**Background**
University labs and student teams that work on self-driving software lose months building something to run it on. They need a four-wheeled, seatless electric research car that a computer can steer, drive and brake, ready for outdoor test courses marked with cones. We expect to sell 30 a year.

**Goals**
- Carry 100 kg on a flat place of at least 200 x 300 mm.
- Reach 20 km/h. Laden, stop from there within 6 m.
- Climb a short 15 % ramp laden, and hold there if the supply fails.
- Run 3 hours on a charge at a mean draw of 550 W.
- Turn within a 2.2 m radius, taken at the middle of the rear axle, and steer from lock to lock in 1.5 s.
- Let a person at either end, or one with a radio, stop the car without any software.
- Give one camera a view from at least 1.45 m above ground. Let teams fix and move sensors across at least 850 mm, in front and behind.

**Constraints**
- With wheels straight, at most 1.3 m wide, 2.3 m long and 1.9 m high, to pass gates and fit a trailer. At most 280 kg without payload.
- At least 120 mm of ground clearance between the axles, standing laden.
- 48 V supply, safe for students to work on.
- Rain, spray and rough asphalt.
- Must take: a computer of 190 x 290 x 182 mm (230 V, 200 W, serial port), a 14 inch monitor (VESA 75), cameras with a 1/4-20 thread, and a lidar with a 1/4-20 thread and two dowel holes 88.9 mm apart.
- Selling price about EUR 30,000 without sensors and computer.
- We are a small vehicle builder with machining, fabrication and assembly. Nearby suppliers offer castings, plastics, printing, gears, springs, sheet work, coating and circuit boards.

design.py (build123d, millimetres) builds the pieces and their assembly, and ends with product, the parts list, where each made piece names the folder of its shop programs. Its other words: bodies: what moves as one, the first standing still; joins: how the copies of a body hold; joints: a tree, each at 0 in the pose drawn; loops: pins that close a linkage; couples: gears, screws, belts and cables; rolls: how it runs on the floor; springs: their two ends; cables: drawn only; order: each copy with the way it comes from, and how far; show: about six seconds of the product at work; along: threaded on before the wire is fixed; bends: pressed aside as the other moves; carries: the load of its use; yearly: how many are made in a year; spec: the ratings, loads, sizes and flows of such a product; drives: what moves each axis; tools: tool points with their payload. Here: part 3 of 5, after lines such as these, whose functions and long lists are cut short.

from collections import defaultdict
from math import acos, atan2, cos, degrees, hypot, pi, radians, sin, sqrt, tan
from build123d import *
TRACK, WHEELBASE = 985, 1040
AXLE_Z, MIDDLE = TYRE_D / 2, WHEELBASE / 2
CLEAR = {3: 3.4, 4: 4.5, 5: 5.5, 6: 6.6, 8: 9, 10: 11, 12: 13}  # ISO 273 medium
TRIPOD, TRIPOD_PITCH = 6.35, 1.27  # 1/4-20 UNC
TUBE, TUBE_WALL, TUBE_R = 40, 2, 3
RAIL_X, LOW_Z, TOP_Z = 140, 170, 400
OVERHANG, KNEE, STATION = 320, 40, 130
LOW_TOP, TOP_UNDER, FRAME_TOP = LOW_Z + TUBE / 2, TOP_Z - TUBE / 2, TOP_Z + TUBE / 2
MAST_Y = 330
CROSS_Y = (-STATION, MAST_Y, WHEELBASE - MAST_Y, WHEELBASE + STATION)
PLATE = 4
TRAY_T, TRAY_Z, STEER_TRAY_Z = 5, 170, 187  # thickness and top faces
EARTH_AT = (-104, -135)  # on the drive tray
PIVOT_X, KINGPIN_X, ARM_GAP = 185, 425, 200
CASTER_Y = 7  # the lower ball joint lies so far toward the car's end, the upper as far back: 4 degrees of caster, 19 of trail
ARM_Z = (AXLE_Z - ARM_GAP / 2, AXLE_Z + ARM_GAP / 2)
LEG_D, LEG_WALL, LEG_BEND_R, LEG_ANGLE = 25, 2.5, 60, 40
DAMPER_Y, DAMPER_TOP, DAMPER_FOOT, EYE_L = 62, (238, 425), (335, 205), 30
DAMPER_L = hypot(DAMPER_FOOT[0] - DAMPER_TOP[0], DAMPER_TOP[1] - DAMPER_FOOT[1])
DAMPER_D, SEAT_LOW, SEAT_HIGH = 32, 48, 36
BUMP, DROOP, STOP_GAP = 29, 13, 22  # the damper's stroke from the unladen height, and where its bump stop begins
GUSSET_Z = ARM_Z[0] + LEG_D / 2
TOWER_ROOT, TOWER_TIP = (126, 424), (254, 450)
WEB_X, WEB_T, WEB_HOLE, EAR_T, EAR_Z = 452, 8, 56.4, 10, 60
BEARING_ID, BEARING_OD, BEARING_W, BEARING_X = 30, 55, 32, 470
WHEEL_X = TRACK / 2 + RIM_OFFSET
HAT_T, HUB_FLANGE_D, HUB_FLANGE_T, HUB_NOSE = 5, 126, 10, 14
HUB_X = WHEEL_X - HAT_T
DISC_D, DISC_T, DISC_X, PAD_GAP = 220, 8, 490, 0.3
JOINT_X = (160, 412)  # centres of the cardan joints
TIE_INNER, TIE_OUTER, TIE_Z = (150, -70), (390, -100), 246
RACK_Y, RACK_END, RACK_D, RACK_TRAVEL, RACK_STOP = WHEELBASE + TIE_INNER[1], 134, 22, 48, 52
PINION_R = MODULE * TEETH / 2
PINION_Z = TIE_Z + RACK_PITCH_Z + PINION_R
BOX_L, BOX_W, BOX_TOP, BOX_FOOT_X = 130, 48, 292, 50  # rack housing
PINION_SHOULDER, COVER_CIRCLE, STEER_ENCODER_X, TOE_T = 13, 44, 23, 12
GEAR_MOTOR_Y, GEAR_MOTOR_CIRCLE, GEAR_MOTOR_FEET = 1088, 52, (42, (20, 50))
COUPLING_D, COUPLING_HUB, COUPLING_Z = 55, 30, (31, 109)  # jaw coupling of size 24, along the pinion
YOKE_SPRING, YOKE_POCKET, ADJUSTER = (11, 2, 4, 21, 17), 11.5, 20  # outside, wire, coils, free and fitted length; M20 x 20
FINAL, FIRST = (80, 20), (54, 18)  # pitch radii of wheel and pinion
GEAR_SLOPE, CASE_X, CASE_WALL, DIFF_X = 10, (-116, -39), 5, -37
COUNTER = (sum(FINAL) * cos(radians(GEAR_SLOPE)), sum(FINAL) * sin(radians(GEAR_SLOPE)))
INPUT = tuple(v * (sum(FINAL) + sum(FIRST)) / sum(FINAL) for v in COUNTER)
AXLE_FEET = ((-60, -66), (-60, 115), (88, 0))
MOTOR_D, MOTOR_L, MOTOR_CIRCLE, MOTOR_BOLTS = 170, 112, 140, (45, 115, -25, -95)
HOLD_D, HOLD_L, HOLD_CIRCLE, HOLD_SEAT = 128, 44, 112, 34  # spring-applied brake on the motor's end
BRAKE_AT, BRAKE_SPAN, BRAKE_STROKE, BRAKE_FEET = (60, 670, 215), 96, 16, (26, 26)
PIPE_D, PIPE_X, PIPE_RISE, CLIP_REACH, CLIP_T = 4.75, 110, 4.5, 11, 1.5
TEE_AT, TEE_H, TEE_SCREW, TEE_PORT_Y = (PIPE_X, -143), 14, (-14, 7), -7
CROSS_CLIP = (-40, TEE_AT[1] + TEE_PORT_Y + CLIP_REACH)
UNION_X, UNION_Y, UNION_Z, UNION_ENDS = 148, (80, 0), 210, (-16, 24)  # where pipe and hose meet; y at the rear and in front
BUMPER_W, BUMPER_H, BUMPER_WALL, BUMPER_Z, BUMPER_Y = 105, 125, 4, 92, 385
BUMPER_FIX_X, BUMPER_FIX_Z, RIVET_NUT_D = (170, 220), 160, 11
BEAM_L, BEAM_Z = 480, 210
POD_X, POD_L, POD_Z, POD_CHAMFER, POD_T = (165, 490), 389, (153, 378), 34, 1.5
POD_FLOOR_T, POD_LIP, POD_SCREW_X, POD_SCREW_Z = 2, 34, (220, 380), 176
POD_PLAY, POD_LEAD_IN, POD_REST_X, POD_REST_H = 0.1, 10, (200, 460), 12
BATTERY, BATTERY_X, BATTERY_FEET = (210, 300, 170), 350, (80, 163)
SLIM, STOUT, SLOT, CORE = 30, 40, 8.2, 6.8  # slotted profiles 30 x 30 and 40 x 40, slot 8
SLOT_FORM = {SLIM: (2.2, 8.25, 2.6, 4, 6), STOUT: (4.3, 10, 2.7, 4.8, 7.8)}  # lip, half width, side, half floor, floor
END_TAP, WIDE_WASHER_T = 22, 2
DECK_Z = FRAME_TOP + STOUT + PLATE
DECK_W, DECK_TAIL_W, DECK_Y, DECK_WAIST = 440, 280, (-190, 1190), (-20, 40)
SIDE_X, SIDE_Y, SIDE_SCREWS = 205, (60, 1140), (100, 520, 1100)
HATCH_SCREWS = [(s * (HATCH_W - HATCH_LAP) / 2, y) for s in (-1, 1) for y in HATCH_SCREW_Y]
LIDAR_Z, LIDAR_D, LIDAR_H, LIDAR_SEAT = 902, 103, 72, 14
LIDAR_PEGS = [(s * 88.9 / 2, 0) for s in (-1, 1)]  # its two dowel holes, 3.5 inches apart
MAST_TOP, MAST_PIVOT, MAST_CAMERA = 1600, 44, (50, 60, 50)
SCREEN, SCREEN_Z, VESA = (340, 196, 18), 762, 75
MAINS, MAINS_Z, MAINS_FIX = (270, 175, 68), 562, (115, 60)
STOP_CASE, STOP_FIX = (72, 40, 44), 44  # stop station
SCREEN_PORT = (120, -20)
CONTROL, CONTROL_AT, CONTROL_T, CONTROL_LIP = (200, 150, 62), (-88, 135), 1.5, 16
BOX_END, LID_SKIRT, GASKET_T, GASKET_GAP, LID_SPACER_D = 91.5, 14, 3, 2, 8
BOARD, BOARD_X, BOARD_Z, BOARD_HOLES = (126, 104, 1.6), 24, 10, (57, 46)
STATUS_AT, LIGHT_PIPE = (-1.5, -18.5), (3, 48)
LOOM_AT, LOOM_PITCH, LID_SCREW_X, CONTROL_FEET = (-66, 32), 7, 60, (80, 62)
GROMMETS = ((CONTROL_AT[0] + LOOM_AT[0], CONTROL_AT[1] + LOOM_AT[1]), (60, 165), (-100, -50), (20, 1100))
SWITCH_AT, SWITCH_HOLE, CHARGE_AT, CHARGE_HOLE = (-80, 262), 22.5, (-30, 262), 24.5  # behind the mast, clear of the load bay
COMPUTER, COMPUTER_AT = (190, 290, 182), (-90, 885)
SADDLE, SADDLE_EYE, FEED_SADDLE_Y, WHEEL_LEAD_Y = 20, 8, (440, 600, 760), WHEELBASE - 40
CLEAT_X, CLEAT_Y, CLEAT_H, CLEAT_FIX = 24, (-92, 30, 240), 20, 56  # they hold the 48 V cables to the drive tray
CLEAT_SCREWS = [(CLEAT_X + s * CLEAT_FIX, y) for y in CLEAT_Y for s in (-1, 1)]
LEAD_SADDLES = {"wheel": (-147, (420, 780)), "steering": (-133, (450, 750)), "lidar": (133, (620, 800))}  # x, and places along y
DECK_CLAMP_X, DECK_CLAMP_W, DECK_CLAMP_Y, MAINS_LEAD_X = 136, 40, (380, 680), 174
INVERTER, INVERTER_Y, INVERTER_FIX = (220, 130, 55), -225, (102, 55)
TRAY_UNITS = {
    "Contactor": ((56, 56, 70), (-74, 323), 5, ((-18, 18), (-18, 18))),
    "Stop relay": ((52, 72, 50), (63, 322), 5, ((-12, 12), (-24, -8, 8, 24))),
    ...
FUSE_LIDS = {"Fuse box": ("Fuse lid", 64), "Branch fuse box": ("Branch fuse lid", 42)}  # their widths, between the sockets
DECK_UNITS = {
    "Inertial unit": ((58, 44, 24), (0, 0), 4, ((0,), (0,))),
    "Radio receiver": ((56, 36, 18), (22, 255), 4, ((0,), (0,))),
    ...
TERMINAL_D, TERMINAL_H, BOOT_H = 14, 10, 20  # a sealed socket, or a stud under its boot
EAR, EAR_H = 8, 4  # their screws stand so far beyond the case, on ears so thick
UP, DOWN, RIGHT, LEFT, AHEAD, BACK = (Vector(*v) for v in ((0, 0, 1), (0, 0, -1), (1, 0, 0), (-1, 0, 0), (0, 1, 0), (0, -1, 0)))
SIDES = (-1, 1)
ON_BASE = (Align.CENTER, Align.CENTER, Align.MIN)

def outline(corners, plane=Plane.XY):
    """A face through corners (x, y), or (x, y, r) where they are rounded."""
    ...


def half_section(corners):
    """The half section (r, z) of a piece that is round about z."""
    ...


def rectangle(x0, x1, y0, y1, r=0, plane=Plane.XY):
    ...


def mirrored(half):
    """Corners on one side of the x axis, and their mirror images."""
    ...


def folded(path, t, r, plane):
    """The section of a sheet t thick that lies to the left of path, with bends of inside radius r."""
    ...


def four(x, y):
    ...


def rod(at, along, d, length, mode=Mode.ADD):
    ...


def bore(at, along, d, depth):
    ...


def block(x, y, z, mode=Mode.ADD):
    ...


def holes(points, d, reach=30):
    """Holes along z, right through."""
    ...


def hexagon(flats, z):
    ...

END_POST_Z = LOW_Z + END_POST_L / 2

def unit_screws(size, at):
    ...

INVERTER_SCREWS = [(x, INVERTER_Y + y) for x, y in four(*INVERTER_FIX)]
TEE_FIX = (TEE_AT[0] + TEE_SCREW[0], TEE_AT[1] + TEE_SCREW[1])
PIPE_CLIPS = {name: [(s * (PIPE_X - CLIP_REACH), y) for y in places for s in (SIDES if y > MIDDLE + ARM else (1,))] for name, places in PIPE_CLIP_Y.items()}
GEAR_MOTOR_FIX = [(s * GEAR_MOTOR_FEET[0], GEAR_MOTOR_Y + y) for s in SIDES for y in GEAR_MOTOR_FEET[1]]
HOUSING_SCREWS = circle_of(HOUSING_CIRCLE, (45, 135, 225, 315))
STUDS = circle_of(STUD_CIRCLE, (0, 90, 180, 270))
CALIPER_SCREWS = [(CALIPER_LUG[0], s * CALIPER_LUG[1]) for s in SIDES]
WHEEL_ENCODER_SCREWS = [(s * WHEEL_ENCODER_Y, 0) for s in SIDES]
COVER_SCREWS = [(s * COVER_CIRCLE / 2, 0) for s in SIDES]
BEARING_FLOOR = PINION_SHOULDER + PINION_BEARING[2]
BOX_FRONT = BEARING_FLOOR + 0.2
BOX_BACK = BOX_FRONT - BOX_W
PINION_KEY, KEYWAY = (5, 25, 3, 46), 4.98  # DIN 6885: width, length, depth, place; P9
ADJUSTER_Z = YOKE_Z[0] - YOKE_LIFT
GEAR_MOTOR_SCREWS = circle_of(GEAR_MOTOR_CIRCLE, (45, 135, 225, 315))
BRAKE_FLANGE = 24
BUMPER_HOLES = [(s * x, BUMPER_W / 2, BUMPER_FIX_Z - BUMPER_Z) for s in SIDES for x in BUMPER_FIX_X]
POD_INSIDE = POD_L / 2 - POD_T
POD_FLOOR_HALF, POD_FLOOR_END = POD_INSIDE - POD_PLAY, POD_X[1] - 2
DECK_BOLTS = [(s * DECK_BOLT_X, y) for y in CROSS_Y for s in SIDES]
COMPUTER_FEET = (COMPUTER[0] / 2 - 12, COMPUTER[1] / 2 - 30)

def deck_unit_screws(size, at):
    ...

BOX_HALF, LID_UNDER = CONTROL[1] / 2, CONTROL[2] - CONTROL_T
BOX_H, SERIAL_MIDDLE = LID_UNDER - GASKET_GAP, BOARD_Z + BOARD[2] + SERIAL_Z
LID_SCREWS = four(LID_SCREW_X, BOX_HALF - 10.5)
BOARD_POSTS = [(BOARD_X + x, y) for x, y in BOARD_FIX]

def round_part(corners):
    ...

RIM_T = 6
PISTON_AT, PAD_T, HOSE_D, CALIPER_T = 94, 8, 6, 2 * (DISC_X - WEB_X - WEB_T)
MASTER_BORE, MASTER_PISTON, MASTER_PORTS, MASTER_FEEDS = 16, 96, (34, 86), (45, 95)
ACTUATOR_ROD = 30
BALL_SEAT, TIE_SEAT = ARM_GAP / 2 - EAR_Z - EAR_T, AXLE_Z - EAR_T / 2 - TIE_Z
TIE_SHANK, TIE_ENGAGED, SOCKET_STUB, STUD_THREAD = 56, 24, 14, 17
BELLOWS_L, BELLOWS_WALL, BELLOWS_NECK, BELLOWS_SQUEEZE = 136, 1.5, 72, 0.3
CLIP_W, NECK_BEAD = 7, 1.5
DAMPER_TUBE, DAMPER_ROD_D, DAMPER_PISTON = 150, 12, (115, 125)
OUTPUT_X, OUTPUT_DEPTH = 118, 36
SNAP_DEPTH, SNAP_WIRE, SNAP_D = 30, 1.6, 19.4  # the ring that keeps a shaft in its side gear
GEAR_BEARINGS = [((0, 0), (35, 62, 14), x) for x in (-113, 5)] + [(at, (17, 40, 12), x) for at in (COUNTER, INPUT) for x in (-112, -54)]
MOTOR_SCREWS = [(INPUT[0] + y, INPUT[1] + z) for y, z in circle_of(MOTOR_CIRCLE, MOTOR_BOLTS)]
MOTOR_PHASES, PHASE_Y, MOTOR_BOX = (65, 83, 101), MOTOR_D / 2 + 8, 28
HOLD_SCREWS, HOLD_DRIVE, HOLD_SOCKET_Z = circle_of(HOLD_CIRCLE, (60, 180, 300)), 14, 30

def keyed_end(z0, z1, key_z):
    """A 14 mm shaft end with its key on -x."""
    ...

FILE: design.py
GEAR_MOTOR_Z = GEAR_MOTOR_Y - RACK_Y


def make_gear_motor():
    """Planetary gear head, motor and spring-applied brake along z; z = 0 is its face, x points down. Its lever frees the wheels to be steered by hand."""
    with BuildPart() as part:
        revolve(half_section([(7.03, -PLATE), (18, -PLATE), (18, 0), (31, 0), (31, 72), (34, 72), (34, 80), (31.5, 80), (31.5, 176), (30, 176), (30, 212, 3), (0, 212), (0, 24), (7.03, 24)]), Axis.Z)
        block((-42, -28), (-10, 10), (146, 168))  # socket
        rod((-29, 0, 198), LEFT, 6, 26)  # hand release
        holes(GEAR_MOTOR_SCREWS, 5, 12)
    return part.part


def make_gear_motor_shaft():
    with BuildPart() as part:
        keyed_end(COUPLING_Z[1] - COUPLING_HUB - GEAR_MOTOR_Z, 23.9, COUPLING_Z[1] - COUPLING_HUB / 2 - GEAR_MOTOR_Z)
    return part.part


def make_coupling():
    """Two keyed clamp hubs and their spider; they are drawn as one"""
    (z0, z1), r, hub = COUPLING_Z, COUPLING_D / 2, COUPLING_HUB
    with BuildPart() as part:
        revolve(half_section([(7, z0), (r, z0), (r, z0 + hub), (r - 1, z0 + hub), (r - 1, z1 - hub), (r, z1 - hub), (r, z1), (7, z1)]), Axis.Z)
        block((-9.3, 0), (-2.52, 2.52), COUPLING_Z, Mode.SUBTRACT)
        for z in ((z0, z0 + hub - 6), (z1 - hub + 6, z1)):
            block((0, r), (-0.75, 0.75), z, Mode.SUBTRACT)
    return part.part


def encoder_case(span, screw):
    """Hollow-shaft encoder on a two-hole flange; z = 0 is its seat."""
    with BuildPart() as part:
        extrude(outline(mirrored([(span + 6, 6, 5), (10, 18, 8), (-10, 18, 8), (-span - 6, 6, 5)])), 4)
        rod((0, 0, 0), UP, 36, 20)
        block((-6, 6), (16, 26), (6, 16))  # socket
        holes([(0, 0)], 14.06)
        bore((0, 0, 6), UP, 30, 3.2)
        holes([(s * span, 0) for s in SIDES], CLEAR[screw])
    return part.part


def encoder_disc(d):
    return round_part([(d / 2, 1), (7, 1), (7, 6.1), (14, 6.1), (14, 9.1), (7, 9.1), (7, 20), (d / 2, 20)])


# ---------------------------------------------------------------- electric units and sensors, bought
PLUG = (16, 10, 12)  # a keyed socket: wide, long, high


def socket(at, along):
    with Locations(Plane(origin=at, z_dir=along)):
        Box(PLUG[0], PLUG[2], PLUG[1], align=ON_BASE)


def tray_unit(name, finned):
    """A closed case with two ears, and its sockets on top."""
    size, _, screw, (columns, rows) = TRAY_UNITS[name]
    l, w, h = size
    with BuildPart() as part:
        extrude(rectangle(-l / 2, l / 2, -w / 2, w / 2, 4), h)
        extrude(rectangle(-l / 2 - EAR - 6, l / 2 + EAR + 6, -14, 14, 4), EAR_H)
        holes(unit_screws(size, (0, 0)), CLEAR[screw])
        if finned:
            with Locations((0, 0, h)):
                with GridLocations(8, 1, int(l / 8) - 4, 1):
                    Box(4, w, 16, mode=Mode.SUBTRACT)
        with Locations(*((x, y, h) for x in columns for y in rows)):
            Cylinder(TERMINAL_D / 2, TERMINAL_H, align=ON_BASE)
        if name in FUSE_LIDS:
            extrude(fuse_well(name, 2, h), 8)
            extrude(fuse_well(name, 1.6, h + 2), 2)  # the bead that holds the lid
    return part.part


def fuse_well(name, inset, z):
    x, y = FUSE_LIDS[name][1] / 2 - inset, TRAY_UNITS[name][0][1] / 2 - 2 - inset
    return rectangle(-x, x, -y, y, 5 - inset, Plane.XY.offset(z))


def fuse_lid(name):
    """Clips over the rim round the fuses."""
    z = TRAY_UNITS[name][0][2]
    with BuildPart() as part:
        extrude(fuse_well(name, 0, z), 16)
        extrude(fuse_well(name, 2, z), 14, mode=Mode.SUBTRACT)
        extrude(fuse_well(name, 1.6, z + 2), 2, mode=Mode.SUBTRACT)
    return part.part


def deck_unit(name, aerial=0):
    """A case that is screwed from below, with its sockets on top."""
    size, _, screw, (columns, rows) = DECK_UNITS[name]
    l, w, h = size
    with BuildPart() as part:
        extrude(rectangle(-l / 2, l / 2, -w / 2, w / 2, 5), h)
        chamfer(part.edges().group_by(Axis.Z)[-1], 1.5)
        for x in columns:
            socket((x, rows[0], h), UP)
        if aerial:
            rod((10 - l / 2, w / 2 - 10, h), UP, 5, aerial)
        for x, y in deck_unit_screws(size, (0, 0)):
            bore((x, y, 0), UP, screw, 9)
    return part.part


POWER_STUDS = [(-70 + 30 * k, 35) for k in range(5)]  # B+, B-, U, V, W
SIGNAL_SOCKETS = [(-55 + 30 * k, -25) for k in range(3)]  # CAN in, CAN out, encoder
LAMPS = ((74, -48), (100, -36))


def make_traction_inverter():
    l, w, h = INVERTER
    with BuildPart() as part:
        extrude(rectangle(-l / 2, l / 2, -w / 2, w / 2, 5), 6)
        extrude(outline([(-l / 2 + 18, -w / 2 + 3, 6), (l / 2 - 18, -w / 2 + 3, 4), (l / 2 - 18, -w / 2 + 20, 2), (l / 2 - 2, -w / 2 + 20, 3), (l / 2 - 2, w / 2 - 20, 3), (l / 2 - 18, w / 2 - 20, 2), (l / 2 - 18, w / 2 - 3, 4), (-l / 2 + 18, w / 2 - 3, 6)]), h)
        for at in POWER_STUDS:
            rod((*at, h), UP, TERMINAL_D, TERMINAL_H)
        for at in SIGNAL_SOCKETS:
            socket((*at, h), UP)
        holes(four(*INVERTER_FIX), CLEAR[5], 6)
    return part.part


def make_status_lamp():
    return round_part([(0, 0), (7, 0), (7, 13, 6), (0, 13)])


BATTERY_POLES = (120, 140)


def make_battery():
    l, w, h = BATTERY
    with BuildPart() as part:
        extrude(rectangle(-l / 2, l / 2, -w / 2, w / 2, 10), h)
        chamfer(part.edges().group_by(Axis.Z)[-1], 4)
        extrude(rectangle(-BATTERY_FEET[0] - 14, BATTERY_FEET[0] + 14, -BATTERY_FEET[1] - 12, BATTERY_FEET[1] + 12, 6), 4)
        holes(four(*BATTERY_FEET), CLEAR[6], 4)
        extrude(folded([(60, h - 1), (60, h + 26), (-60, h + 26), (-60, h - 1)], 6, 6, Plane.YZ), 11, both=True)  # handle
        block((-l / 2 - 18, -l / 2), (-10, 10), (BATTERY_POLES[0] - 10, BATTERY_POLES[1] + 10))  # keyed two-pole socket
    return part.part


def panel_unit(corners, d, high):
    """A switch or socket that passes a panel from above, on a thread."""
    return round_part([(0, -high), (d / 2, -high), (d / 2, 0), *corners])


def panel_nut(d):
    with BuildPart() as part:
        extrude(hexagon(d + 6, 0), 5)
        holes([(0, 0)], d)
    return part.part


STOP_GLAND = (-STOP_CASE[0] / 2 - 10, 13, 30)


def make_stop_station():
    """A sealed case as wide as the mast, with two ears and a gland; z = 0 is its seat."""
    l, w, h = STOP_CASE
    with BuildPart() as part:
        extrude(rectangle(-l / 2, l / 2, -w / 2, w / 2, 4), h)
        extrude(rectangle(-STOP_FIX - 8, STOP_FIX + 8, -w / 2, w / 2, 4), EAR_H)
        rod(STOP_GLAND, RIGHT, 10, 12)
        bore((0, 0, h), DOWN, 22, 36)
        holes([(s * STOP_FIX, 0) for s in SIDES], CLEAR[6])
    return part.part


def make_stop_button():
    return panel_unit([(15, 0), (15, 10), (11, 10), (11, 20), (20, 20), (20, 27, 3), (10, 33, 20), (0, 33)], 22, 36)


def make_main_switch():
    with BuildPart() as part:
        revolve(half_section([(0, -36), (11, -36), (11, 0), (28, 0), (28, 14, 4), (18, 16), (18, 24), (0, 24)]), Axis.Z)
        extrude(rectangle(-24, 24, -5, 5, 4, Plane.XY.offset(24)), 14)
    return part.part


def make_charge_socket():
    return panel_unit([(16, 0), (16, 6), (13, 6), (13, 18, 2), (0, 18)], 24, 28)


PORTS, PORT_Z = [26 * k - 117 for k in range(10)], 14


def make_computer():
    l, w, h = COMPUTER
    with BuildPart() as part:
        extrude(rectangle(-l / 2, l / 2, -w / 2, w / 2, 6), h)
        with Locations((0, 0, h)):
            with GridLocations(12, 1, 14, 1):
                Box(6, w, 24, mode=Mode.SUBTRACT)
        for y in PORTS:
            socket((l / 2, y, PORT_Z), RIGHT)
        for x, y in four(*COMPUTER_FEET):
            bore((x, y, 0), UP, 4, 9)
    return part.part


def screen_face(inset, depth):
    w, h, t = SCREEN
    edge = 6 + inset
    return rectangle(edge - w / 2, w / 2 - edge, edge + 6 - h / 2, h / 2 - edge, 0, Plane.XY.offset(t - depth))


def make_screen_case():
    """Faces +z; its back takes VESA 75."""
    w, h, t = SCREEN
    with BuildPart() as part:
        extrude(rectangle(-w / 2, w / 2, -h / 2, h / 2, 5), t)
        extrude(screen_face(-1.2, 0), -3, mode=Mode.SUBTRACT)
        socket((*SCREEN_PORT, 0), DOWN)
        holes(four(VESA / 2, VESA / 2), 4, 9)
    return part.part


def make_screen_glass():
    with BuildPart() as part:
        extrude(screen_face(0, 2), 1.5)
    return part.part


def make_screen_bed():
    with BuildPart() as part:
        extrude(screen_face(0, 3), 1)
        extrude(screen_face(8, 3), 1, mode=Mode.SUBTRACT)
    return part.part


MAINS_FOOT, MAINS_POLES, MAINS_OUTLET, MAINS_PORT_Z, MAINS_EARTH = 5, (45, 5), 15, 36, (-30, -25)


def make_mains_inverter():
    """Extruded case between two end plates, on four feet; it faces +z."""
    w, h, t = MAINS
    with BuildPart() as part:
        section = [(-h / 2, MAINS_FOOT), (h / 2, MAINS_FOOT), (h / 2, t - 8), (h / 2 - 8, t), (8 - h / 2, t), (-h / 2, t - 8)]
        extrude(outline(section, Plane.YZ), w / 2, both=True)
        for x, y in four(*MAINS_FIX):
            rod((x, y, 0), UP, 14, MAINS_FOOT)
        holes(four(*MAINS_FIX), 5, 11)
        with Locations(*((0, s * h / 2, z) for s in SIDES for z in (18, 30, 42))):
            Box(w - 8, 3, 4, mode=Mode.SUBTRACT)
        bore((-w / 2, -45, 36), RIGHT, 44, 2)  # fan
        rod((*MAINS_EARTH, MAINS_FOOT), DOWN, 10, 12)  # earth stud
        block((w / 2, w / 2 + 6), (MAINS_OUTLET - 25, MAINS_OUTLET + 25), (14, 58))
        rod((w / 2, MAINS_OUTLET, MAINS_PORT_Z), RIGHT, 30, 20)  # earthed mains socket
    return part.part


def make_supply_terminal():
    return round_part([(0, 0), (11, 0), (11, 8), (8, 10), (8, 26, 2), (0, 26)])


def make_webcam():
    """A bar on a foot with a 1/4-20 thread; it looks along +x."""
    with BuildPart() as part:
        extrude(rectangle(-16, 16, -20, 20, 6), 9)
        extrude(rectangle(-47, 47, 9, 37, 11, Plane.YZ.offset(-10)), 26)
        bore((16, 0, 23), LEFT, 16, 2)
        bore((0, 0, 0), UP, TRIPOD, 8)
    return part.part


def make_lidar():
    r = LIDAR_D / 2
    with BuildPart() as part:
        revolve(half_section([(0, 0), (r, 0, 2), (r, 19), (r - 4, 19), (r - 4, 57), (r, 57), (r, LIDAR_H, 5), (0, LIDAR_H)]), Axis.Z)
        rod((0, 4 - r, 9), BACK, 12, 16)  # cable outlet
        holes(LIDAR_PEGS, 4.1, 5.5)
        bore((0, 0, 0), UP, TRIPOD, 8)
    return part.part


INTERFACE_Z, INTERFACE_FIX = 640, 26


def make_lidar_interface():
    """Its flange lies on a portal post; it faces +z."""
    with BuildPart() as part:
        extrude(rectangle(-10, 20, -38, 38, 4), PLATE)
        extrude(rectangle(12, 76, -45, 45, 5), 28)
        for x in (32, 56):
            socket((x, -45, 14), BACK)
        socket((44, 45, 14), AHEAD)
        holes([(0, s * INTERFACE_FIX) for s in SIDES], CLEAR[6])
    return part.part


def make_satellite_antenna():
    return round_part([(4, 0), (14, 0), (14, 12), (45, 16), (45, 28, 6), (26, 42, 30), (0, 42), (0, 18), (4, 18)])


def make_whip_antenna():
    return round_part([(4, 0), (8, 0), (8, 22), (2, 28), (1.5, 88), (0, 88), (0, 18), (4, 18)])


def make_mast_camera():
    """Looks along +y; it tilts about x."""
    w, l, h = MAST_CAMERA
    with BuildPart() as part:
        extrude(rectangle(-l / 2 + 6, l / 2 - 6, -h / 2 + 3, h / 2, 8, Plane.YZ), w / 2, both=True)
        rod((0, 0, 0), AHEAD, 32, l / 2 + 18)
        bore((0, l / 2 + 18, 0), BACK, 26, 3)
        socket((0, 6 - l / 2, 0), BACK)
        for s in SIDES:
            bore((s * w / 2, 0, 0), (-s, 0, 0), 5, 9)
    return part.part


# ---------------------------------------------------------------- where each copy lies, and how it goes in
PLACES, BODIES = defaultdict(list), defaultdict(list, frame=[])
ORDER, JOINS, JOINTS, LOOPS, COUPLES, SPRINGS, BENDS = [], [], [], [], [], [], []


def spot(at, z=UP, x=None):
    z = Vector(z).normalized()
    return Location(Plane(origin=at, z_dir=z, x_dir=x or (RIGHT if abs(z.X) < 0.1 else UP)))


def flat(at, x, y):
    return spot(at, Vector(x).cross(Vector(y)), x)


def lay(piece, place, body="frame"):
    PLACES[piece].append(place)
    BODIES[body].append(f"{piece}-{len(PLACES[piece])}")
    return BODIES[body][-1]


def put(steps, copies, way=None, travel=80):
    """One step of the order; way is a direction, or a list of moves outward."""
    step = {"put": copies}
    if isinstance(way, list):
        step["path"] = way
    elif way is not None:
        step.update({"from": Vector(way).normalized(), "travel": travel})
    steps.append(step)
    return copies


def fit(steps, piece, place, way=None, travel=80, body="frame"):
    return put(steps, [lay(piece, place, body)], way, travel)[0]


def fasten(steps, piece, points, out, travel, body="frame"):
    """Screws or nuts that bear at points and come from out."""
    return put(steps, [lay(piece, spot(p, out), body) for p in points], out, travel)


def mount(steps, name, built, way=None, travel=80):
    steps.append({"group": name, "steps": built})
    put(steps, ["@" + name], way, travel)


def join(kind, copy, *others):
    JOINS.extend([copy, other, kind] for other in others)


def joint(name, kind, on, moves, at, axis, **more):
    JOINTS.append({"name": name, "type": kind, "on": on, "moves": moves, "at": at, "axis": axis, **more})


class Corner:
    def __init__(self, side, end):
        self.side, self.end, self.front = side, end, end > 0
        self.name = ("front " if self.front else "rear ") + ("right" if side > 0 else "left")
        self.out, self.fore = RIGHT * side, AHEAD * end

    def at(self, x, y, z):
        return Vector(self.side * x, WHEELBASE * self.front + self.end * y, z)

    def way(self, x, y, z):
        return Vector(self.side * x, self.end * y, z)

    def on_axle(self, x, y=0, z=0):
        return spot(self.at(x, y, AXLE_Z + z), self.out, UP)


CORNERS = [Corner(side, end) for end in SIDES for side in SIDES]


def union_at(c, along=0):
    return c.at(UNION_X + along, UNION_Y[c.front], UNION_Z)


def weld_frame():
    """MAG welded in a jig, then powder coated."""
    low = {s: lay("Lower rail", flat((s * RAIL_X, MIDDLE, LOW_Z), AHEAD, UP)) for s in SIDES}
    put(ORDER, list(low.values()))
    for y in (-OVERHANG, WHEELBASE + OVERHANG):
        join("weld", fit(ORDER, "Cross tube", flat((0, y, LOW_Z), RIGHT, UP), UP), *low.values())
    for piece, z in (("Drive tray", TRAY_Z), ("Centre tray", TRAY_Z), ("Steering tray", STEER_TRAY_Z)):
        join("weld", fit(ORDER, piece, Pos(0, 0, z), UP), *low.values())
    posts, knees = {}, {s: [] for s in SIDES}
    for c in CORNERS:
        post = fit(ORDER, "End post", flat(c.at(RAIL_X, OVERHANG, END_POST_Z), UP, -c.fore), UP)
        knees[c.side].append(fit(ORDER, "Knee", flat(c.at(RAIL_X, OVERHANG - KNEE / 2, TOP_Z - KNEE / 2), c.way(0, -1, 1), c.way(0, -1, -1)), UP))
        join("weld", post, low[c.side], knees[c.side][-1], fit(ORDER, "Crush sleeve", spot(c.at(RAIL_X, OVERHANG, BEAM_Z), c.fore), c.fore, 60))
        for s in SIDES:
            posts[c.name, s] = fit(ORDER, "Station post", flat(c.at(RAIL_X, s * STATION, (LOW_TOP + TOP_UNDER) / 2), UP, c.out), UP)
            join("weld", posts[c.name, s], low[c.side])
    top = {s: fit(ORDER, "Upper rail", flat((s * RAIL_X, MIDDLE, TOP_Z), AHEAD, DOWN), UP) for s in SIDES}
    for s in SIDES:
        join("weld", top[s], *knees[s], *(posts[c.name, k] for c in CORNERS if c.side == s for k in SIDES))
    for y in CROSS_Y:
        tube = fit(ORDER, "Cross tube", flat((0, y, TOP_Z), RIGHT, UP), UP)
        join("weld", tube, *top.values(), *fasten(ORDER, "Crush sleeve", [(*p, TOP_Z) for p in (*DECK_BOLTS, (0, MAST_Y)) if p[1] == y], UP, 60))
    for c in CORNERS:
        if not c.front:
            join("weld", fit(ORDER, "Toe bracket", flat(c.at(RACK_END - TOE_T / 2, 0, 0), c.fore, UP), c.out), low[c.side], posts[c.name, -1])
        join("weld", fit(ORDER, "Hose tab", flat(union_at(c), UP.cross(c.out), UP), UP, 40), low[c.side])
        for s, k in four(1, 1):
            plate = fit(ORDER, "Pivot plate", flat(c.at(0, s * STATION + k * (TUBE + PLATE) / 2, 0), c.out, UP), c.out)
            join("weld", plate, posts[c.name, s], low[c.side])
        towers = [fit(ORDER, "Tower plate", flat(c.at(0, DAMPER_Y + s * (EYE_L + PLATE) / 2, 0), c.out, UP), c.way(1, 0, 1)) for s in SIDES]
        slope = c.way(TOWER_TIP[0] - TOWER_ROOT[0], 0, TOWER_TIP[1] - TOWER_ROOT[1])
        join("weld", top[c.side], *towers)
        join("weld", fit(ORDER, "Tower cap", flat(c.at(TOWER_ROOT[0], DAMPER_Y, TOWER_ROOT[1]), slope, AHEAD * c.side), UP), *towers)
    for s in SIDES:
        steps = []
        floor = fit(steps, "Pod floor", spot((0, MIDDLE, POD_Z[0]), UP, RIGHT * s))
        join("press", floor, *fasten(steps, "Clinch nut M6", [(s * (BATTERY_X + x), MIDDLE + y, POD_Z[0]) for x, y in four(*BATTERY_FEET)], DOWN, 20))
        for k in SIDES:
            join("press", floor, *fasten(steps, "Clinch nut M5", [(s * x, MIDDLE + k * (POD_FLOOR_HALF - POD_FLOOR_T), POD_SCREW_Z) for x in POD_SCREW_X], BACK * k, 20))
        mount(ORDER, f"pod floor {SIDES.index(s) + 1}", steps, RIGHT * s)
        join("weld", floor, low[s])
    return low, top


def stick(steps, piece, on, at, out, along):
    join("glue", on, fit(steps, piece, spot(at, out, along), out, 40))


def stick_saddles(low, top):
    """They hold thin leads to the rails."""
    for y in FEED_SADDLE_Y:
        stick(ORDER, "Feed saddle", low[1], (RAIL_X, y, LOW_TOP), UP, AHEAD)
    for x, places in LEAD_SADDLES.values():
        for y in places:
            stick(ORDER, "Lead saddle", top[1 if x > 0 else -1], (x, y, TOP_UNDER), DOWN, AHEAD)
    stick(ORDER, "Lead saddle", top[-1], (-RAIL_X, WHEEL_LEAD_Y, TOP_UNDER), DOWN, RIGHT)


def fit_pipe_clips(name, z):
    put(ORDER, [lay("Pipe clip", spot((x, y, z), UP, RIGHT if x > 0 else LEFT)) for x, y in PIPE_CLIPS[name]], UP, 20)
    fasten(ORDER, "Screw M5x10", [(*p, z + CLIP_T) for p in PIPE_CLIPS[name]], UP, 60)

def fit_holders():
    """Cleats for the 48 V cables, and the clips, tee and unions of the brake lines."""
    put(ORDER, [lay("Cable cleat", Pos(CLEAT_X, y, TRAY_Z)) for y in CLEAT_Y], UP, 40)
    fasten(ORDER, "Screw M5x25", [(*p, TRAY_Z + CLEAT_H) for p in CLEAT_SCREWS], UP, 40)
    for name in ("drive_tray", "centre_tray"):
        fit_pipe_clips(name, TRAY_Z)
    fit(ORDER, "Pipe clip", spot((*CROSS_CLIP, TRAY_Z), UP, BACK), UP, 20)
    fasten(ORDER, "Screw M5x10", [(*CROSS_CLIP, TRAY_Z + CLIP_T)], UP, 60)
    fit(ORDER, "Brake tee", Pos(*TEE_AT, TRAY_Z), UP, 40)
    fasten(ORDER, "Screw M5x20", [(*TEE_FIX, TRAY_Z + TEE_H)], UP, 40)
    for c in CORNERS:
        fit(ORDER, "Hose union", spot(union_at(c), c.out), c.out, 40)
        fit(ORDER, "Union nut", spot(union_at(c, -PLATE), -c.out), [c.out * -30, UP * 260])


def fit_boots(steps, on, places, way):
    join("press", on, *put(steps, [lay("Terminal boot", place) for place in places], way, 25))


def fit_drive():
    """Transaxle and motor are flanged together, and lowered on to the drive tray."""
    steps, axle = [], Pos(0, 0, AXLE_Z)
    parts = [lay("Transaxle case", axle), lay("Transaxle cover", axle), lay("Differential carrier", axle, "differential")]
    parts += [lay("Carrier bearing" if d > 40 else "Gear bearing", spot((x, y, AXLE_Z + z), RIGHT)) for (y, z), (_, d, _), x in GEAR_BEARINGS]
    parts += [lay("Bevel pinion", spot((DIFF_X, 0, AXLE_Z), UP * s), "differential") for s in SIDES]
    parts += [lay(f"{side} side gear", spot((DIFF_X, 0, AXLE_Z), c.out, UP), c.name + " output") for side, c in zip(("Left", "Right"), CORNERS)]
    counter, first = (Vector(0, y, AXLE_Z + z) for y, z in (COUNTER, INPUT))
    parts += [lay("Countershaft", Pos(counter), "countershaft"), lay("Input pinion", Pos(first), "motor rotor")]
    put(steps, parts)
    flange = spot(first + RIGHT * CASE_X[1], RIGHT, UP)
    stator = put(steps, [lay("Motor stator", flange), lay("Motor rotor", flange, "motor rotor")], RIGHT, 120)[0]
    fasten(steps, "Screw M8x20, thread lock", [(CASE_X[1] - 8, y, AXLE_Z + z) for y, z in MOTOR_SCREWS], LEFT, 100)
    end = flange * Pos(0, 0, MOTOR_L)
    put(steps, [lay("Motor brake", end), lay("Motor brake disc", end, "motor rotor")], RIGHT, 40)
    fasten(steps, "Screw M5x45, thread lock", [(end * Pos(*p, HOLD_SEAT)).position for p in HOLD_SCREWS], RIGHT, 70)
    fit_boots(steps, stator, [flange * spot((-MOTOR_BOX, PHASE_Y, z), LEFT) for z in MOTOR_PHASES], DOWN)
    mount(ORDER, "drive", steps, UP, 320)
    fasten(ORDER, "Screw M10x25, thread lock", [(x, y, TRAY_Z - TRAY_T) for x, y in AXLE_FEET], DOWN, 50)
    joint("drive", "hinge", "frame", "differential", (-106, 0, AXLE_Z), LEFT)
    joint("countershaft", "hinge", "frame", "countershaft", counter + LEFT * 106, LEFT)
    joint("motor", "hinge", "frame", "motor rotor", first + LEFT * 48, LEFT)
    COUPLES.append({"follows": "countershaft", "drive": "drive", "ratio": -FINAL[0] / FINAL[1], "between": ["Countershaft-1", "Differential carrier-1"], "unit": True})
    COUPLES.append({"follows": "motor", "drive": "countershaft", "ratio": -FIRST[0] / FIRST[1], "between": ["Input pinion-1", "Countershaft-1"], "unit": True})
    for c, side in zip(CORNERS, ("Left", "Right")):
        joint(c.name + " output", "hinge", "frame", c.name + " output", c.at(110, 0, AXLE_Z), LEFT)
        COUPLES.append({"follows": c.name + " output", "drive": "drive", "ratio": 1, "between": [f"{side} side gear-1", "Bevel pinion-1"], "unit": True})


def fit_steering():
    steps, axis = [], lambda y: spot((0, RACK_Y + y, PINION_Z), AHEAD, DOWN)
    box = fit(steps, "Rack housing", Pos(0, RACK_Y, TIE_Z))
    for s in SIDES:
        join("press", box, fit(steps, "Rack bush", spot((s * BOX_L / 2, RACK_Y, TIE_Z), RIGHT * s), RIGHT * s, 50))
    bearing = lambda y: put(steps, [lay("Pinion bearing, outer ring", axis(y)), lay("Pinion bearing, inner ring", axis(y), "pinion")], AHEAD, 90)
    far = bearing(-BEARING_FLOOR)
    fit(steps, "Rack", Pos(0, RACK_Y, TIE_Z), RIGHT, 240, "rack")
    pinion = fit(steps, "Pinion", axis(0), AHEAD, 90, "pinion")
    near = bearing(PINION_SHOULDER)
    join("press", box, far[0], near[0])
    join("press", pinion, far[1], near[1])
    fit(steps, "Rack yoke", Pos(0, RACK_Y, TIE_Z), DOWN, 70)
    fit(steps, "Yoke spring", Pos(0, RACK_Y, TIE_Z + ADJUSTER_Z), DOWN, 60)
    fasten(steps, "Yoke adjuster, thread lock", [(0, RACK_Y, TIE_Z + ADJUSTER_Z - ADJUSTER)], DOWN, 40)
    fit(steps, "Pinion cover", spot((0, RACK_Y + BOX_FRONT, PINION_Z), AHEAD), AHEAD, 50)
    fasten(steps, "Screw M4x12", [(x, RACK_Y + BOX_FRONT + PLATE, PINION_Z) for x, _ in COVER_SCREWS], AHEAD, 40)
    seat = spot((0, RACK_Y + BOX_BACK, PINION_Z), BACK)
    join("clamp", put(steps, [lay("Steering encoder", seat), lay("Steering encoder disc", seat, "pinion")], BACK, 40)[1], pinion)
    fasten(steps, "Screw M3x10", [(s * STEER_ENCODER_X, RACK_Y + BOX_BACK - 4, PINION_Z) for s in SIDES], BACK, 40)
    key = fit(steps, "Pinion key", spot((0, RACK_Y + PINION_KEY[3], PINION_Z + 7 - PINION_KEY[2]), UP, AHEAD), UP, 40, "pinion")
    join("press", key, pinion)
    coupling = fit(steps, "Coupling", axis(0), AHEAD, 40, "pinion")
    mount(ORDER, "steering gear", steps, [UP * 10, AHEAD * 20, RIGHT * 420])
    fasten(ORDER, "Screw M10x25, thread lock", [(s * BOX_FOOT_X, RACK_Y, STEER_TRAY_Z - TRAY_T) for s in SIDES], DOWN, 60)
    steps = []
    fit(steps, "Motor bracket", Pos(0, GEAR_MOTOR_Y, STEER_TRAY_Z))
    shaft = put(steps, [lay("Steering motor", axis(GEAR_MOTOR_Z)), lay("Steering motor shaft", axis(GEAR_MOTOR_Z), "pinion")], AHEAD, 110)[1]
    fasten(steps, "Screw M5x12", [(x, GEAR_MOTOR_Y - PLATE, PINION_Z + z) for x, z in GEAR_MOTOR_SCREWS], BACK, 50)
    mount(ORDER, "steering motor", steps, [AHEAD * 35, UP * 10, AHEAD * 115, UP * 300])
    join("clamp", coupling, pinion, shaft)
    fasten(ORDER, "Screw M5x10", [(*p, STEER_TRAY_Z + PLATE) for p in GEAR_MOTOR_FIX], UP, 40)
    fit_pipe_clips("steering_tray", STEER_TRAY_Z)
    lock = degrees(RACK_TRAVEL / PINION_R)
    joint("steering", "hinge", "frame", "pinion", (0, RACK_Y + 17, PINION_Z), BACK, range=[-round(lock), round(lock)])
    joint("rack", "slide", "frame", "rack", (0, RACK_Y, TIE_Z), RIGHT)
    COUPLES.append({"follows": "rack", "drive": "steering", "ratio": radians(PINION_R), "between": ["Rack-1", pinion]})


def fit_brake_unit():
    steps, master, at = [], [], Vector(BRAKE_AT)
    along = lambda y: spot(at + AHEAD * y, AHEAD, UP)
    fit(steps, "Brake bracket", Pos(at.X, at.Y + BRAKE_SPAN / 2, TRAY_Z))
    put(steps, [lay("Brake actuator", along(0)), lay("Brake actuator rod", along(0), "push rod")], BACK, 50)
    fasten(steps, "Screw M6x12, thread lock", [at + Vector(s * BRAKE_FLANGE, PLATE, 0) for s in SIDES], AHEAD, 30)
    cylinder = put(master, [lay("Master cylinder", along(BRAKE_SPAN)), lay("Master piston", along(BRAKE_SPAN), "push rod")])[0]
    seals = fasten(master, "Reservoir seal", [at + Vector(0, BRAKE_SPAN + y, 14) for y in MASTER_FEEDS], UP, 20)
    for copy in (cylinder, fit(master, "Fluid reservoir", along(BRAKE_SPAN), UP, 30)):
        join("press", copy, *seals)
    fit(master, "Jam nut M8", along(ACTUATOR_ROD), BACK, 30, "push rod")
    mount(steps, "master cylinder", master, AHEAD, 100)
    fasten(steps, "Screw M6x12, thread lock", [at + Vector(s * BRAKE_FLANGE, BRAKE_SPAN - PLATE, 0) for s in SIDES], BACK, 30)
    mount(ORDER, "brake unit", steps, [UP * 40, RIGHT * 520])
    fasten(ORDER, "Screw M5x10", [(at.X + x, at.Y + BRAKE_SPAN / 2 + y, TRAY_Z + PLATE) for x, y in four(*BRAKE_FEET)], UP, 90)
    joint("brake", "slide", "frame", "push rod", at + BACK * 20, AHEAD, range=[0, BRAKE_STROKE])


def terminal(name, column=0, row=0):
    size, at, _, (columns, rows) = {**TRAY_UNITS, **DECK_UNITS}[name]
    return Vector(at[0] + columns[column], at[1] + rows[row], (TRAY_Z if name in TRAY_UNITS else DECK_Z) + size[2] + TERMINAL_H)


def on_inverter(at):
    return Vector(at[0], INVERTER_Y + at[1], TRAY_Z + INVERTER[2] + TERMINAL_H)


def fit_electrics():
    parts = [lay("Traction inverter", Pos(0, INVERTER_Y, TRAY_Z))]
    parts += [lay(lamp, Pos(x, INVERTER_Y + y, TRAY_Z + INVERTER[2])) for lamp, (x, y) in zip(("Ready lamp", "Fault lamp"), LAMPS)]
    put(ORDER, parts, UP, 300)
    fasten(ORDER, "Screw M5x12", [(*p, TRAY_Z + 6) for p in INVERTER_SCREWS], UP, 80)
    fit_boots(ORDER, parts[0], [Pos(on_inverter(p) + DOWN * TERMINAL_H) for p in POWER_STUDS], UP)
    for piece, z in (("Serrated washer", 0), ("Earth lug", 1), ("Earth screw", 2)):
        fasten(ORDER, piece, [(*EARTH_AT, TRAY_Z + z)], UP, 60)
    for piece, (size, at, d, _) in TRAY_UNITS.items():
        case = fit(ORDER, piece, Pos(*at, TRAY_Z), [UP * 40, (RIGHT if at[0] > 0 else LEFT) * 560])
        fasten(ORDER, f"Screw M{d}x10", [(*p, TRAY_Z + EAR_H) for p in unit_screws(size, at)], UP, 100)
        if piece in FUSE_LIDS:
            join("snap", case, fit(ORDER, FUSE_LIDS[piece][0], Pos(*at, TRAY_Z), UP, 220))
    fit_boots(ORDER, "Contactor-1", [Pos(terminal("Contactor", 1, row) + DOWN * TERMINAL_H) for row in range(2)], UP)


def build_shaft(c):
    """A telescopic cardan shaft; its parts come as one."""
    inner, outer, n = c.on_axle(JOINT_X[0]), c.on_axle(JOINT_X[1]), c.name
    a, b = (c.at(x, 0, AXLE_Z) for x in JOINT_X)
    joint(n + " inner cross", "hinge", n + " output", n + " inner cross", a, UP)
    joint(n + " shaft", "hinge", n + " inner cross", n + " shaft", a, AHEAD)
    joint(n + " plunge", "slide", n + " shaft", n + " slider", a + c.out * 105, c.out)
    joint(n + " outer cross", "hinge", n + " slider", n + " outer cross", b, AHEAD)
    LOOPS.append({"between": [n + " outer cross", n + " wheel"], "at": b, "axis": UP})
    snap = lay("Snap ring", c.on_axle(OUTPUT_X - SNAP_DEPTH), n + " output")
    join("snap", snap, ("Left", "Right")[c.side > 0] + " side gear-1")
    parts = [
        snap, lay("Inner yoke", inner, n + " output"), lay("Cardan cross", inner, n + " inner cross"), lay("Shaft sleeve", inner, n + " shaft"),
        lay("Shaft slider", outer, n + " slider"), lay("Cardan cross", outer, n + " outer cross"), lay("Outer yoke", outer, n + " wheel"),
    ]
    COUPLES.append({"follows": n + " wheel", "drive": n + " output", "ratio": 1, "between": [parts[-1], parts[-2]]})
    return parts


def fit_tie_rod(steps, c):
    """The inner joint is screwed home while its hexagon lies open; bellows and outer end follow."""
    n, base = c.name, "rack" if c.front else "frame"
    a, b = c.at(*TIE_INNER, TIE_Z), c.at(*TIE_OUTER, TIE_Z)
    way = (b - a).normalized()
    put(steps, [lay("Tie rod socket", spot(a, c.out), base), lay("Tie rod", spot(a, way), n + " tie rod")], c.out, 60)
    if c.front:
        collar = spot(c.at(BOX_L / 2, TIE_INNER[1], TIE_Z), c.out, c.fore)
        bellows = fit(steps, "Bellows", collar, [c.out * 20, way * 300])
        # The bellows only stretch, and press on nothing; clips hold them on collar and tie rod
        SPRINGS.append({"copy": bellows, "from": ["frame", collar.position], "to": [n + " tie rod", a + way * BELLOWS_NECK]})
        join("press", bellows, f"Rack bush-{SIDES.index(c.side) + 1}")
        join("crimp", bellows, fit(steps, "Bellows clip", collar * Pos(0, 0, 4)))
        steps[-1]["in_place"] = "wound"
        fit(steps, "Neck clip", spot(a + way * (BELLOWS_NECK + NECK_BEAD), way), body=n + " tie rod")
        steps[-1]["in_place"] = "wound"
    fit(steps, "Jam nut M12", spot(b - way * TIE_SHANK, -way), way, 50, n + " tie rod")
    put(steps, [lay("Tie rod end", spot(b, UP, way), n + " tie rod"), lay("Tie rod stud", spot(b), n + " upright")], way, 50)
    joint(n + " tie rod", "ball", base, n + " tie rod", a, way)
    LOOPS.append({"between": [n + " tie rod", n + " upright"], "type": "ball", "at": b, "axis": UP})
    return steps


def pads(c):
    """The brake fluid moves them."""
    return c.name + " inner pad", c.name + " outer pad"


def build_upright(c):
    """Upright, bearing, hub, brake and shaft, built on the bench."""
    steps, hub, n = [], [], c.name
    upright, wheel = n + " upright", n + " wheel"
    web = fit(steps, "Upright web", flat(c.at(WEB_X + WEB_T / 2, 0, AXLE_Z), c.fore, UP), body=upright)
    for s in SIDES:
        ear = spot(c.at(KINGPIN_X, -s * CASTER_Y, AXLE_Z + s * (EAR_Z + EAR_T / 2)), UP * s, c.out)
        join("weld", web, fit(steps, "Upright ear", ear, -c.out, 60, upright))
    arm = "Steering arm" if c.side == c.end else "Mirrored arm"
    join("weld", web, fit(steps, arm, flat(c.at(KINGPIN_X, 0, AXLE_Z), c.out, c.fore), -c.out, 60, upright))
    housing = fit(steps, "Bearing housing", c.on_axle(WEB_X + WEB_T), c.out, 40, upright)
    fasten(steps, "Screw M8x16, thread lock", [c.at(WEB_X, y, AXLE_Z + z) for y, z in HOUSING_SCREWS], -c.out, 110, upright)
    outer, inner = put(steps, [lay("Wheel bearing, outer ring", c.on_axle(BEARING_X), upright), lay("Wheel bearing, inner ring", c.on_axle(BEARING_X), wheel)], c.out, 60)
    join("press", outer, housing)
    join("snap", fit(steps, "Circlip", c.on_axle(BEARING_X + BEARING_W), c.out, 30, upright), housing)
    flange = fit(hub, "Hub", c.on_axle(HUB_X), body=wheel)
    studs = put(hub, [lay("Wheel stud", c.on_axle(HUB_X - HUB_FLANGE_T, y, z), wheel) for y, z in STUDS], -c.out, 90)
    join("press", flange, inner, *studs)
    mount(steps, n + " hub", hub, c.out, 60)
    if c.front:
        stub = fit(steps, "Stub bolt", c.on_axle(BEARING_X), -c.out, 220, wheel)
    else:
        put(steps, build_shaft(c), -c.out, 220)
    fit(steps, "Hub washer", c.on_axle(HUB_X + HUB_NOSE), c.out, 50, wheel)
    fit(steps, "Hub nut", c.on_axle(HUB_X + HUB_NOSE + 3), c.out, 50, wheel)
    if n == "front left":
        seat = spot(c.at(WEB_X, 0, AXLE_Z), -c.out, c.fore)
        join("clamp", put(steps, [lay("Wheel encoder", seat, upright), lay("Wheel encoder disc", seat, wheel)], -c.out, 90)[1], stub)
        fasten(steps, "Screw M4x10", [c.at(WEB_X - 4, y, AXLE_Z) for y, _ in WHEEL_ENCODER_SCREWS], -c.out, 90, upright)
    fit(steps, "Brake disc", c.on_axle(HUB_X), c.out, 100, wheel)
    kind = "Caliper" if c.front else "Rear caliper"
    parts = [lay(kind, spot(c.at(WEB_X + WEB_T, 0, AXLE_Z), c.out, c.fore), upright)]
    for s, pad in zip(SIDES, pads(c)):
        parts.append(lay(kind + " piston", spot(c.at(DISC_X + s * CALIPER_T / 2, 0, AXLE_Z), -c.out * s, c.fore), pad))
        joint(pad, "slide", upright, pad, c.at(DISC_X + s * (CALIPER_T / 2 - 10), PISTON_AT, AXLE_Z), -c.out * s, range=[0, PAD_GAP], holds_by="load")
    put(steps, parts, c.fore, 80)
    fasten(steps, "Screw M8x20, thread lock", [c.at(WEB_X, y, AXLE_Z + z) for y, z in CALIPER_SCREWS], -c.out, 60, upright)
    joint(wheel, "hinge", upright, wheel, c.at(BEARING_X + BEARING_W / 2, 0, AXLE_Z), LEFT)
    return steps


def arm_angle(stroke):
    """How far a lower wishbone rises when its damper is longer by stroke."""
    a, b = (hypot(x - PIVOT_X, z - ARM_Z[0]) for x, z in (DAMPER_FOOT, DAMPER_TOP))
    between = lambda length: degrees(acos((a**2 + b**2 - length**2) / (2 * a * b)))
    return round(between(DAMPER_L) - between(DAMPER_L + 0.995 * stroke), 1)


def fit_wishbone(c, level):
    """level 0 is the lower wishbone, 1 the upper; each ball stud points to the axle."""
    steps, z, n = [], ARM_Z[level], c.name
    arm, inward = n + (" lower arm", " upper arm")[level], (UP, DOWN)[level]
    lead = (CASTER_Y, -CASTER_Y)[level]
    centre = c.at(KINGPIN_X, lead, z)
    cup = fit(steps, "Ball cup", spot(centre), body=arm)
    legs, sleeves = [], []
    for s in SIDES:
        leg = "Short leg" if s * lead > 0 else "Wishbone leg"
        legs.append(fit(steps, leg, flat(c.at(PIVOT_X, s * STATION, z), c.out, c.fore * s), c.way(-cos(radians(LEG_ANGLE)), s * sin(radians(LEG_ANGLE)), 0), 60, arm))
        sleeves.append(fit(steps, "Pivot sleeve", spot(c.at(PIVOT_X, s * STATION, z), c.fore), -c.out, 40, arm))
        join("weld", legs[-1], cup, sleeves[-1])
    if level == 0:
        gusset = fit(steps, "Damper gusset", flat(c.at(0, lead, GUSSET_Z + PLATE / 2), c.out, c.fore), UP, 40, arm)
        lugs = [fit(steps, "Damper lug", flat(c.at(DAMPER_FOOT[0], DAMPER_Y + s * (EYE_L + PLATE) / 2, DAMPER_FOOT[1]), c.out, UP), UP, 50, arm) for s in SIDES]
        join("weld", gusset, *legs, *lugs)
    for s, sleeve in zip(SIDES, sleeves):
        seat = spot(c.at(PIVOT_X, s * STATION, z), c.fore * s)
        join("press", sleeve, fit(steps, "Pivot bush", spot(seat.position, -c.fore * s), -c.fore * s, 25, arm))
        join("press", sleeve, put(steps, [lay("Pivot bush", seat, arm), lay("Pivot bush sleeve", seat)], c.fore * s, 60)[0])
    join("press", cup, put(steps, [lay("Ball joint housing", spot(centre, inward), arm), lay("Ball joint stud", spot(centre, inward), n + " upright")], -inward, 100)[0])
    mount(ORDER, arm, steps, -inward, 150)
    for s in SIDES:
        fasten(ORDER, "Bolt M10x65", [c.at(PIVOT_X, s * (STATION + TUBE / 2 + PLATE), z)], c.fore * s, 80)
        fasten(ORDER, "Lock nut M10", [c.at(PIVOT_X, s * (STATION - TUBE / 2 - PLATE), z)], -c.fore * s, 25)
    fit(ORDER, "Lock nut M12", spot(centre + inward * (BALL_SEAT + EAR_T), inward), [inward * 17.6, c.fore * 140], body=n + " upright")
    if level == 0:
        joint(n + " suspension", "hinge", "frame", arm, c.at(PIVOT_X, STATION, z), BACK * c.side, range=[arm_angle(DROOP), arm_angle(-BUMP)])
        joint(n + " upright", "ball", arm, n + " upright", centre, UP)
    else:
        joint(arm, "hinge", "frame", arm, c.at(PIVOT_X, STATION, z), BACK * c.side)
        LOOPS.append({"between": [arm, n + " upright"], "type": "ball", "at": centre, "axis": UP})


def fit_damper(c):
    steps, n = [], c.name
    foot, top = (c.at(x, DAMPER_Y, z) for x, z in (DAMPER_FOOT, DAMPER_TOP))
    way = (top - foot).normalized()
    along = lambda z: spot(foot + way * z, way, AHEAD.cross(way))
    tube, _, stop = put(steps, [lay("Damper body", along(0), n + " damper"), *(lay(piece, along(0), n + " damper rod") for piece in ("Damper rod", "Bump stop"))])
    BENDS.append([stop, tube])
    spring = fit(steps, "Coil spring", along(SEAT_LOW), -way, 240, n + " damper")
    fit(steps, "Spring nut", along(SEAT_LOW), -way, 80, n + " damper")
    for s in SIDES:
        put(steps, [lay("Eye spacer", spot(eye, AHEAD * s), body) for eye, body in ((foot, n + " lower arm"), (top, "frame"))], AHEAD * s, 40)
    mount(ORDER, n + " coil-over", steps, [c.way(45, 0, 4), c.fore * 220])
    for eye, body in ((foot, n + " lower arm"), (top, "frame")):
        fasten(ORDER, "Bolt M10x55", [eye + c.fore * (EYE_L / 2 + PLATE)], c.fore, 70, body)
        fasten(ORDER, "Lock nut M10", [eye - c.fore * (EYE_L / 2 + PLATE)], -c.fore, 25, body)
    joint(n + " damper", "hinge", n + " lower arm", n + " damper", foot, AHEAD)
    joint(n + " damper rod", "slide", n + " damper", n + " damper rod", foot + way * (DAMPER_TUBE - 10), way)
    LOOPS.append({"between": [n + " damper rod", "frame"], "at": top, "axis": AHEAD})
    SPRINGS.append({"copy": spring, "from": [n + " damper", foot + way * SEAT_LOW], "to": [n + " damper rod", top - way * SEAT_HIGH]})


def fit_corner(c):
    """A front upright drops on to its tie rod. A rear one brings its toe link, whose bare socket is screwed home as the shaft slides in."""
    upright = build_upright(c)
    if c.front:
        fit_tie_rod(ORDER, c)
        mount(ORDER, c.name + " upright", upright, [UP * 40, c.out * 220])
    else:
        mount(upright, c.name + " toe link", fit_tie_rod([], c), DOWN, 160)
        mount(ORDER, c.name + " upright", upright, c.out, 220)
    fasten(ORDER, "Lock nut M12", [c.at(*TIE_OUTER, AXLE_Z + EAR_T / 2)], UP, 40, c.name + " upright")
    fit_wishbone(c, 0)
    fit_damper(c)
    fit_wishbone(c, 1)


def fit_pod(s):
    steps, out = [], RIGHT * s
    fit(ORDER, "Battery", spot((s * BATTERY_X, MIDDLE, POD_Z[0] + POD_FLOOR_T), UP, out), UP, 300)
    fasten(ORDER, "Screw M6x12, thread lock", [(s * (BATTERY_X + x), MIDDLE + y, POD_Z[0] + POD_FLOOR_T + 4) for x, y in four(*BATTERY_FEET)], UP, 220)
    cover = fit(steps, "Pod cover", spot((0, MIDDLE, POD_Z[0]), UP, out))
    join("weld", cover, fit(steps, "Pod end", flat((s * POD_X[1], MIDDLE, POD_Z[0]), AHEAD * s, UP), out, 40))  # TIG
    for k in SIDES:
        rest = flat((s * sum(POD_REST_X) / 2, MIDDLE + k * POD_INSIDE, POD_Z[0] + POD_LIP), RIGHT * k, UP)
        join("weld", cover, fit(steps, "Pod rest", rest, BACK * k, 40))
    mount(ORDER, f"pod cover {SIDES.index(s) + 1}", steps, out, 400)
    for k in SIDES:
        fasten(ORDER, "Button screw M5x10, thread lock", [(s * x, MIDDLE + k * POD_L / 2, POD_SCREW_Z) for x in POD_SCREW_X], AHEAD * k, 30)


def fit_bumper(end):
    c, steps, shell = Corner(end, end), [], []
    face = OVERHANG + TUBE / 2
    beam = fit(steps, "Bumper beam", flat(c.at(0, face + TUBE / 2, BEAM_Z), RIGHT, AHEAD))
    join("weld", beam, *fasten(steps, "Beam sleeve", [c.at(s * RAIL_X, face + TUBE / 2, BEAM_Z) for s in SIDES], c.fore, 60))
    for s in SIDES:
        join("weld", beam, fit(steps, "Bumper stay", flat(c.at(s * sum(BUMPER_FIX_X) / 2, face + TUBE, BUMPER_FIX_Z), -c.out, UP), c.fore, 40))
    for s in SIDES:
        join("press", beam, fit(steps, "Tube cap", spot(c.at(s * BEAM_L / 2, face + TUBE / 2, BEAM_Z), c.out * s), c.out * s, 40))
    mount(ORDER, c.name.split()[0] + " bumper beam", steps, c.fore, 80)
    fasten(ORDER, "Bolt M8x100", [c.at(s * RAIL_X, face + TUBE, BEAM_Z) for s in SIDES], c.fore, 120)
    for s in SIDES:
        fit(ORDER, "Lock nut M8", spot(c.at(s * RAIL_X, face - TUBE, BEAM_Z), -c.fore), [c.fore * -30, c.out * s * 200])
    skin = fit(shell, "Bumper", spot(c.at(0, BUMPER_Y + BUMPER_W / 2, BUMPER_Z), UP, -c.out))
    join("crimp", skin, *fasten(shell, "Rivet nut", [c.at(x, BUMPER_Y, BUMPER_FIX_Z) for x, *_ in BUMPER_HOLES], -c.fore, 90))
    mount(ORDER, c.name.split()[0] + " bumper", shell, c.fore, 120)
    fasten(ORDER, "Screw M8x20, thread lock", [c.at(x, face + TUBE, BUMPER_FIX_Z) for x, *_ in BUMPER_HOLES], -c.fore, 40)


def fit_wheel(c):
    wheel = c.name + " wheel"
    put(ORDER, [lay("Rim", c.on_axle(TRACK / 2), wheel), lay("Tyre", c.on_axle(TRACK / 2), wheel)], c.out, 220)
    put(ORDER, [lay("Wheel nut", c.on_axle(WHEEL_X + RIM_T - 4, y, z), wheel) for y, z in STUDS], c.out, 80)


def slot_nut(steps, at, out, along, travel, size=SLIM):
    """A nut under the lips of the slot whose mouth is at."""
    return fit(steps, "Slot nut", spot(Vector(at) - out * SLOT_FORM[size][0], out, along), along, travel)


def screw_across(steps, piece, points, out, travel):
    """Screws that pass through a profile; wide washers bridge its slot."""
    fasten(steps, "Wide washer", points, out, travel)
    fasten(steps, piece, [Vector(p) + out * WIDE_WASHER_T for p in points], out, travel)


def build_controller():
    steps, lid, at = [], [], Vector(*CONTROL_AT, DECK_Z)
    box = fit(steps, "Controller box", Pos(at))
    join("press", box, *put(steps, [lay("Board standoff", Pos(at + Vector(p))) for p in BOARD_POSTS], DOWN, 30))
    join("press", box, *fasten(steps, "Clinch nut M4", [at + Vector(*p, CONTROL_T) for p in four(*CONTROL_FEET)], UP, 20))
    join("press", box, *fasten(steps, "Clinch nut M4", [at + Vector(*p, BOX_H - CONTROL_T) for p in LID_SCREWS], DOWN, 20))
    walls = [flat(at + RIGHT * s * BOX_END, AHEAD * s, UP) for s in SIDES]
    ends = [fit(steps, piece, wall, RIGHT * s, 30) for s, piece, wall in zip(SIDES, ("Controller end", "Serial end"), walls)]
    join("weld", box, *ends)  # TIG
    fit(steps, "Controller board", Pos(at + Vector(BOARD_X, 0, BOARD_Z)), [UP * 2, LEFT * 10, UP * 90])
    fasten(steps, "Screw M3x6", [at + Vector(*p, BOARD_Z + BOARD[2]) for p in BOARD_POSTS], UP, 70)
    join("snap", ends[1], fit(steps, "Serial boot", walls[1], RIGHT, 30))
    cover = fit(lid, "Controller lid", Pos(at))
    join("glue", cover, fit(lid, "Light pipe", Pos(at + Vector(BOARD_X + STATUS_AT[0], STATUS_AT[1], CONTROL[2])), UP, 60))
    join("glue", cover, fit(lid, "Lid gasket", Pos(at + UP * (LID_UNDER - GASKET_T)), DOWN, 70))
    fasten(steps, "Lid spacer", [at + Vector(*p, BOX_H) for p in LID_SCREWS], UP, 20)
    mount(steps, "controller lid", lid, UP, 90)
    fasten(steps, "Button screw M4x8, thread lock", [at + Vector(*p, CONTROL[2]) for p in LID_SCREWS], UP, 30)
    return steps


def fit_bearer(steps, piece, length, y, way, travel):
    """Caps cover its sawn ends."""
    z = FRAME_TOP + STOUT / 2
    bearer = fit(steps, piece, spot((-length / 2, y, z), RIGHT, UP), way, travel)
    for s in SIDES:
        join("press", bearer, fit(steps, "Bearer cap", spot((s * length / 2, y, z), RIGHT * s), RIGHT * s, 30))


def build_deck():
    steps, under = [], DECK_Z - PLATE
    deck = fit(steps, "Deck", Pos(0, 0, DECK_Z))
    join("snap", deck, *put(steps, [lay("Grommet", Pos(*p, DECK_Z)) for p in GROMMETS[1:]], UP, 30))
    join("press", deck, *fasten(steps, "Clinch nut M4", [(*p, under) for p in HATCH_SCREWS], DOWN, 20))
    for s in SIDES:
        rail = []
        fit(rail, "Side rail", spot((s * SIDE_X, SIDE_Y[0], DECK_Z + SLIM / 2), AHEAD))
        for y in SIDE_SCREWS:
            slot_nut(rail, (s * SIDE_X, y, DECK_Z), DOWN, AHEAD, SIDE_Y[1] - y + 30)
        mount(steps, f"side rail {SIDES.index(s) + 1}", rail, UP, 60)
        fasten(steps, "Button screw M6x12, thread lock", [(s * SIDE_X, y, under) for y in SIDE_SCREWS], DOWN, 30)
    mount(steps, "controller", build_controller(), UP, 80)
    fasten(steps, "Button screw M4x10", [(CONTROL_AT[0] + x, CONTROL_AT[1] + y, under) for x, y in four(*CONTROL_FEET)], DOWN, 30)
    join("snap", deck, fit(steps, "Loom seal", Pos(*GROMMETS[0], DECK_Z), DOWN, 30))
    fit(steps, "Computer", Pos(*COMPUTER_AT, DECK_Z), UP, 140)
    fasten(steps, "Button screw M4x10", [(COMPUTER_AT[0] + x, COMPUTER_AT[1] + y, under) for x, y in four(*COMPUTER_FEET)], DOWN, 30)
    for piece, (size, at, *_) in DECK_UNITS.items():
        fit(steps, piece, Pos(*at, DECK_Z), UP, 220)
        fasten(steps, "Button screw M4x10", [(*p, under) for p in deck_unit_screws(size, at)], DOWN, 30)
    for piece, at, nut in (("Main switch", SWITCH_AT, "Panel nut M22"), ("Charge socket", CHARGE_AT, "Panel nut M24")):
        fit(steps, piece, Pos(*at, DECK_Z), UP, 260)
        fasten(steps, nut, [(*at, under)], DOWN, 60)
    for y in DECK_CLAMP_Y:
        stick(steps, "Flat clamp", deck, (DECK_CLAMP_X, y, DECK_Z), UP, AHEAD)
        stick(steps, "Mains lead saddle", deck, (MAINS_LEAD_X, y, DECK_Z), UP, AHEAD)
    fit_bearer(steps, "Deck bearer", DECK_W, CROSS_Y[3], DOWN, 60)
    for s in SIDES:
        fit(steps, "Front post", Pos(s * SIDE_X, CROSS_Y[3], DECK_Z), UP, 200)
        screw_across(steps, "Screw M8x60", [(s * SIDE_X, CROSS_Y[3], FRAME_TOP)], DOWN, 75)
    return steps
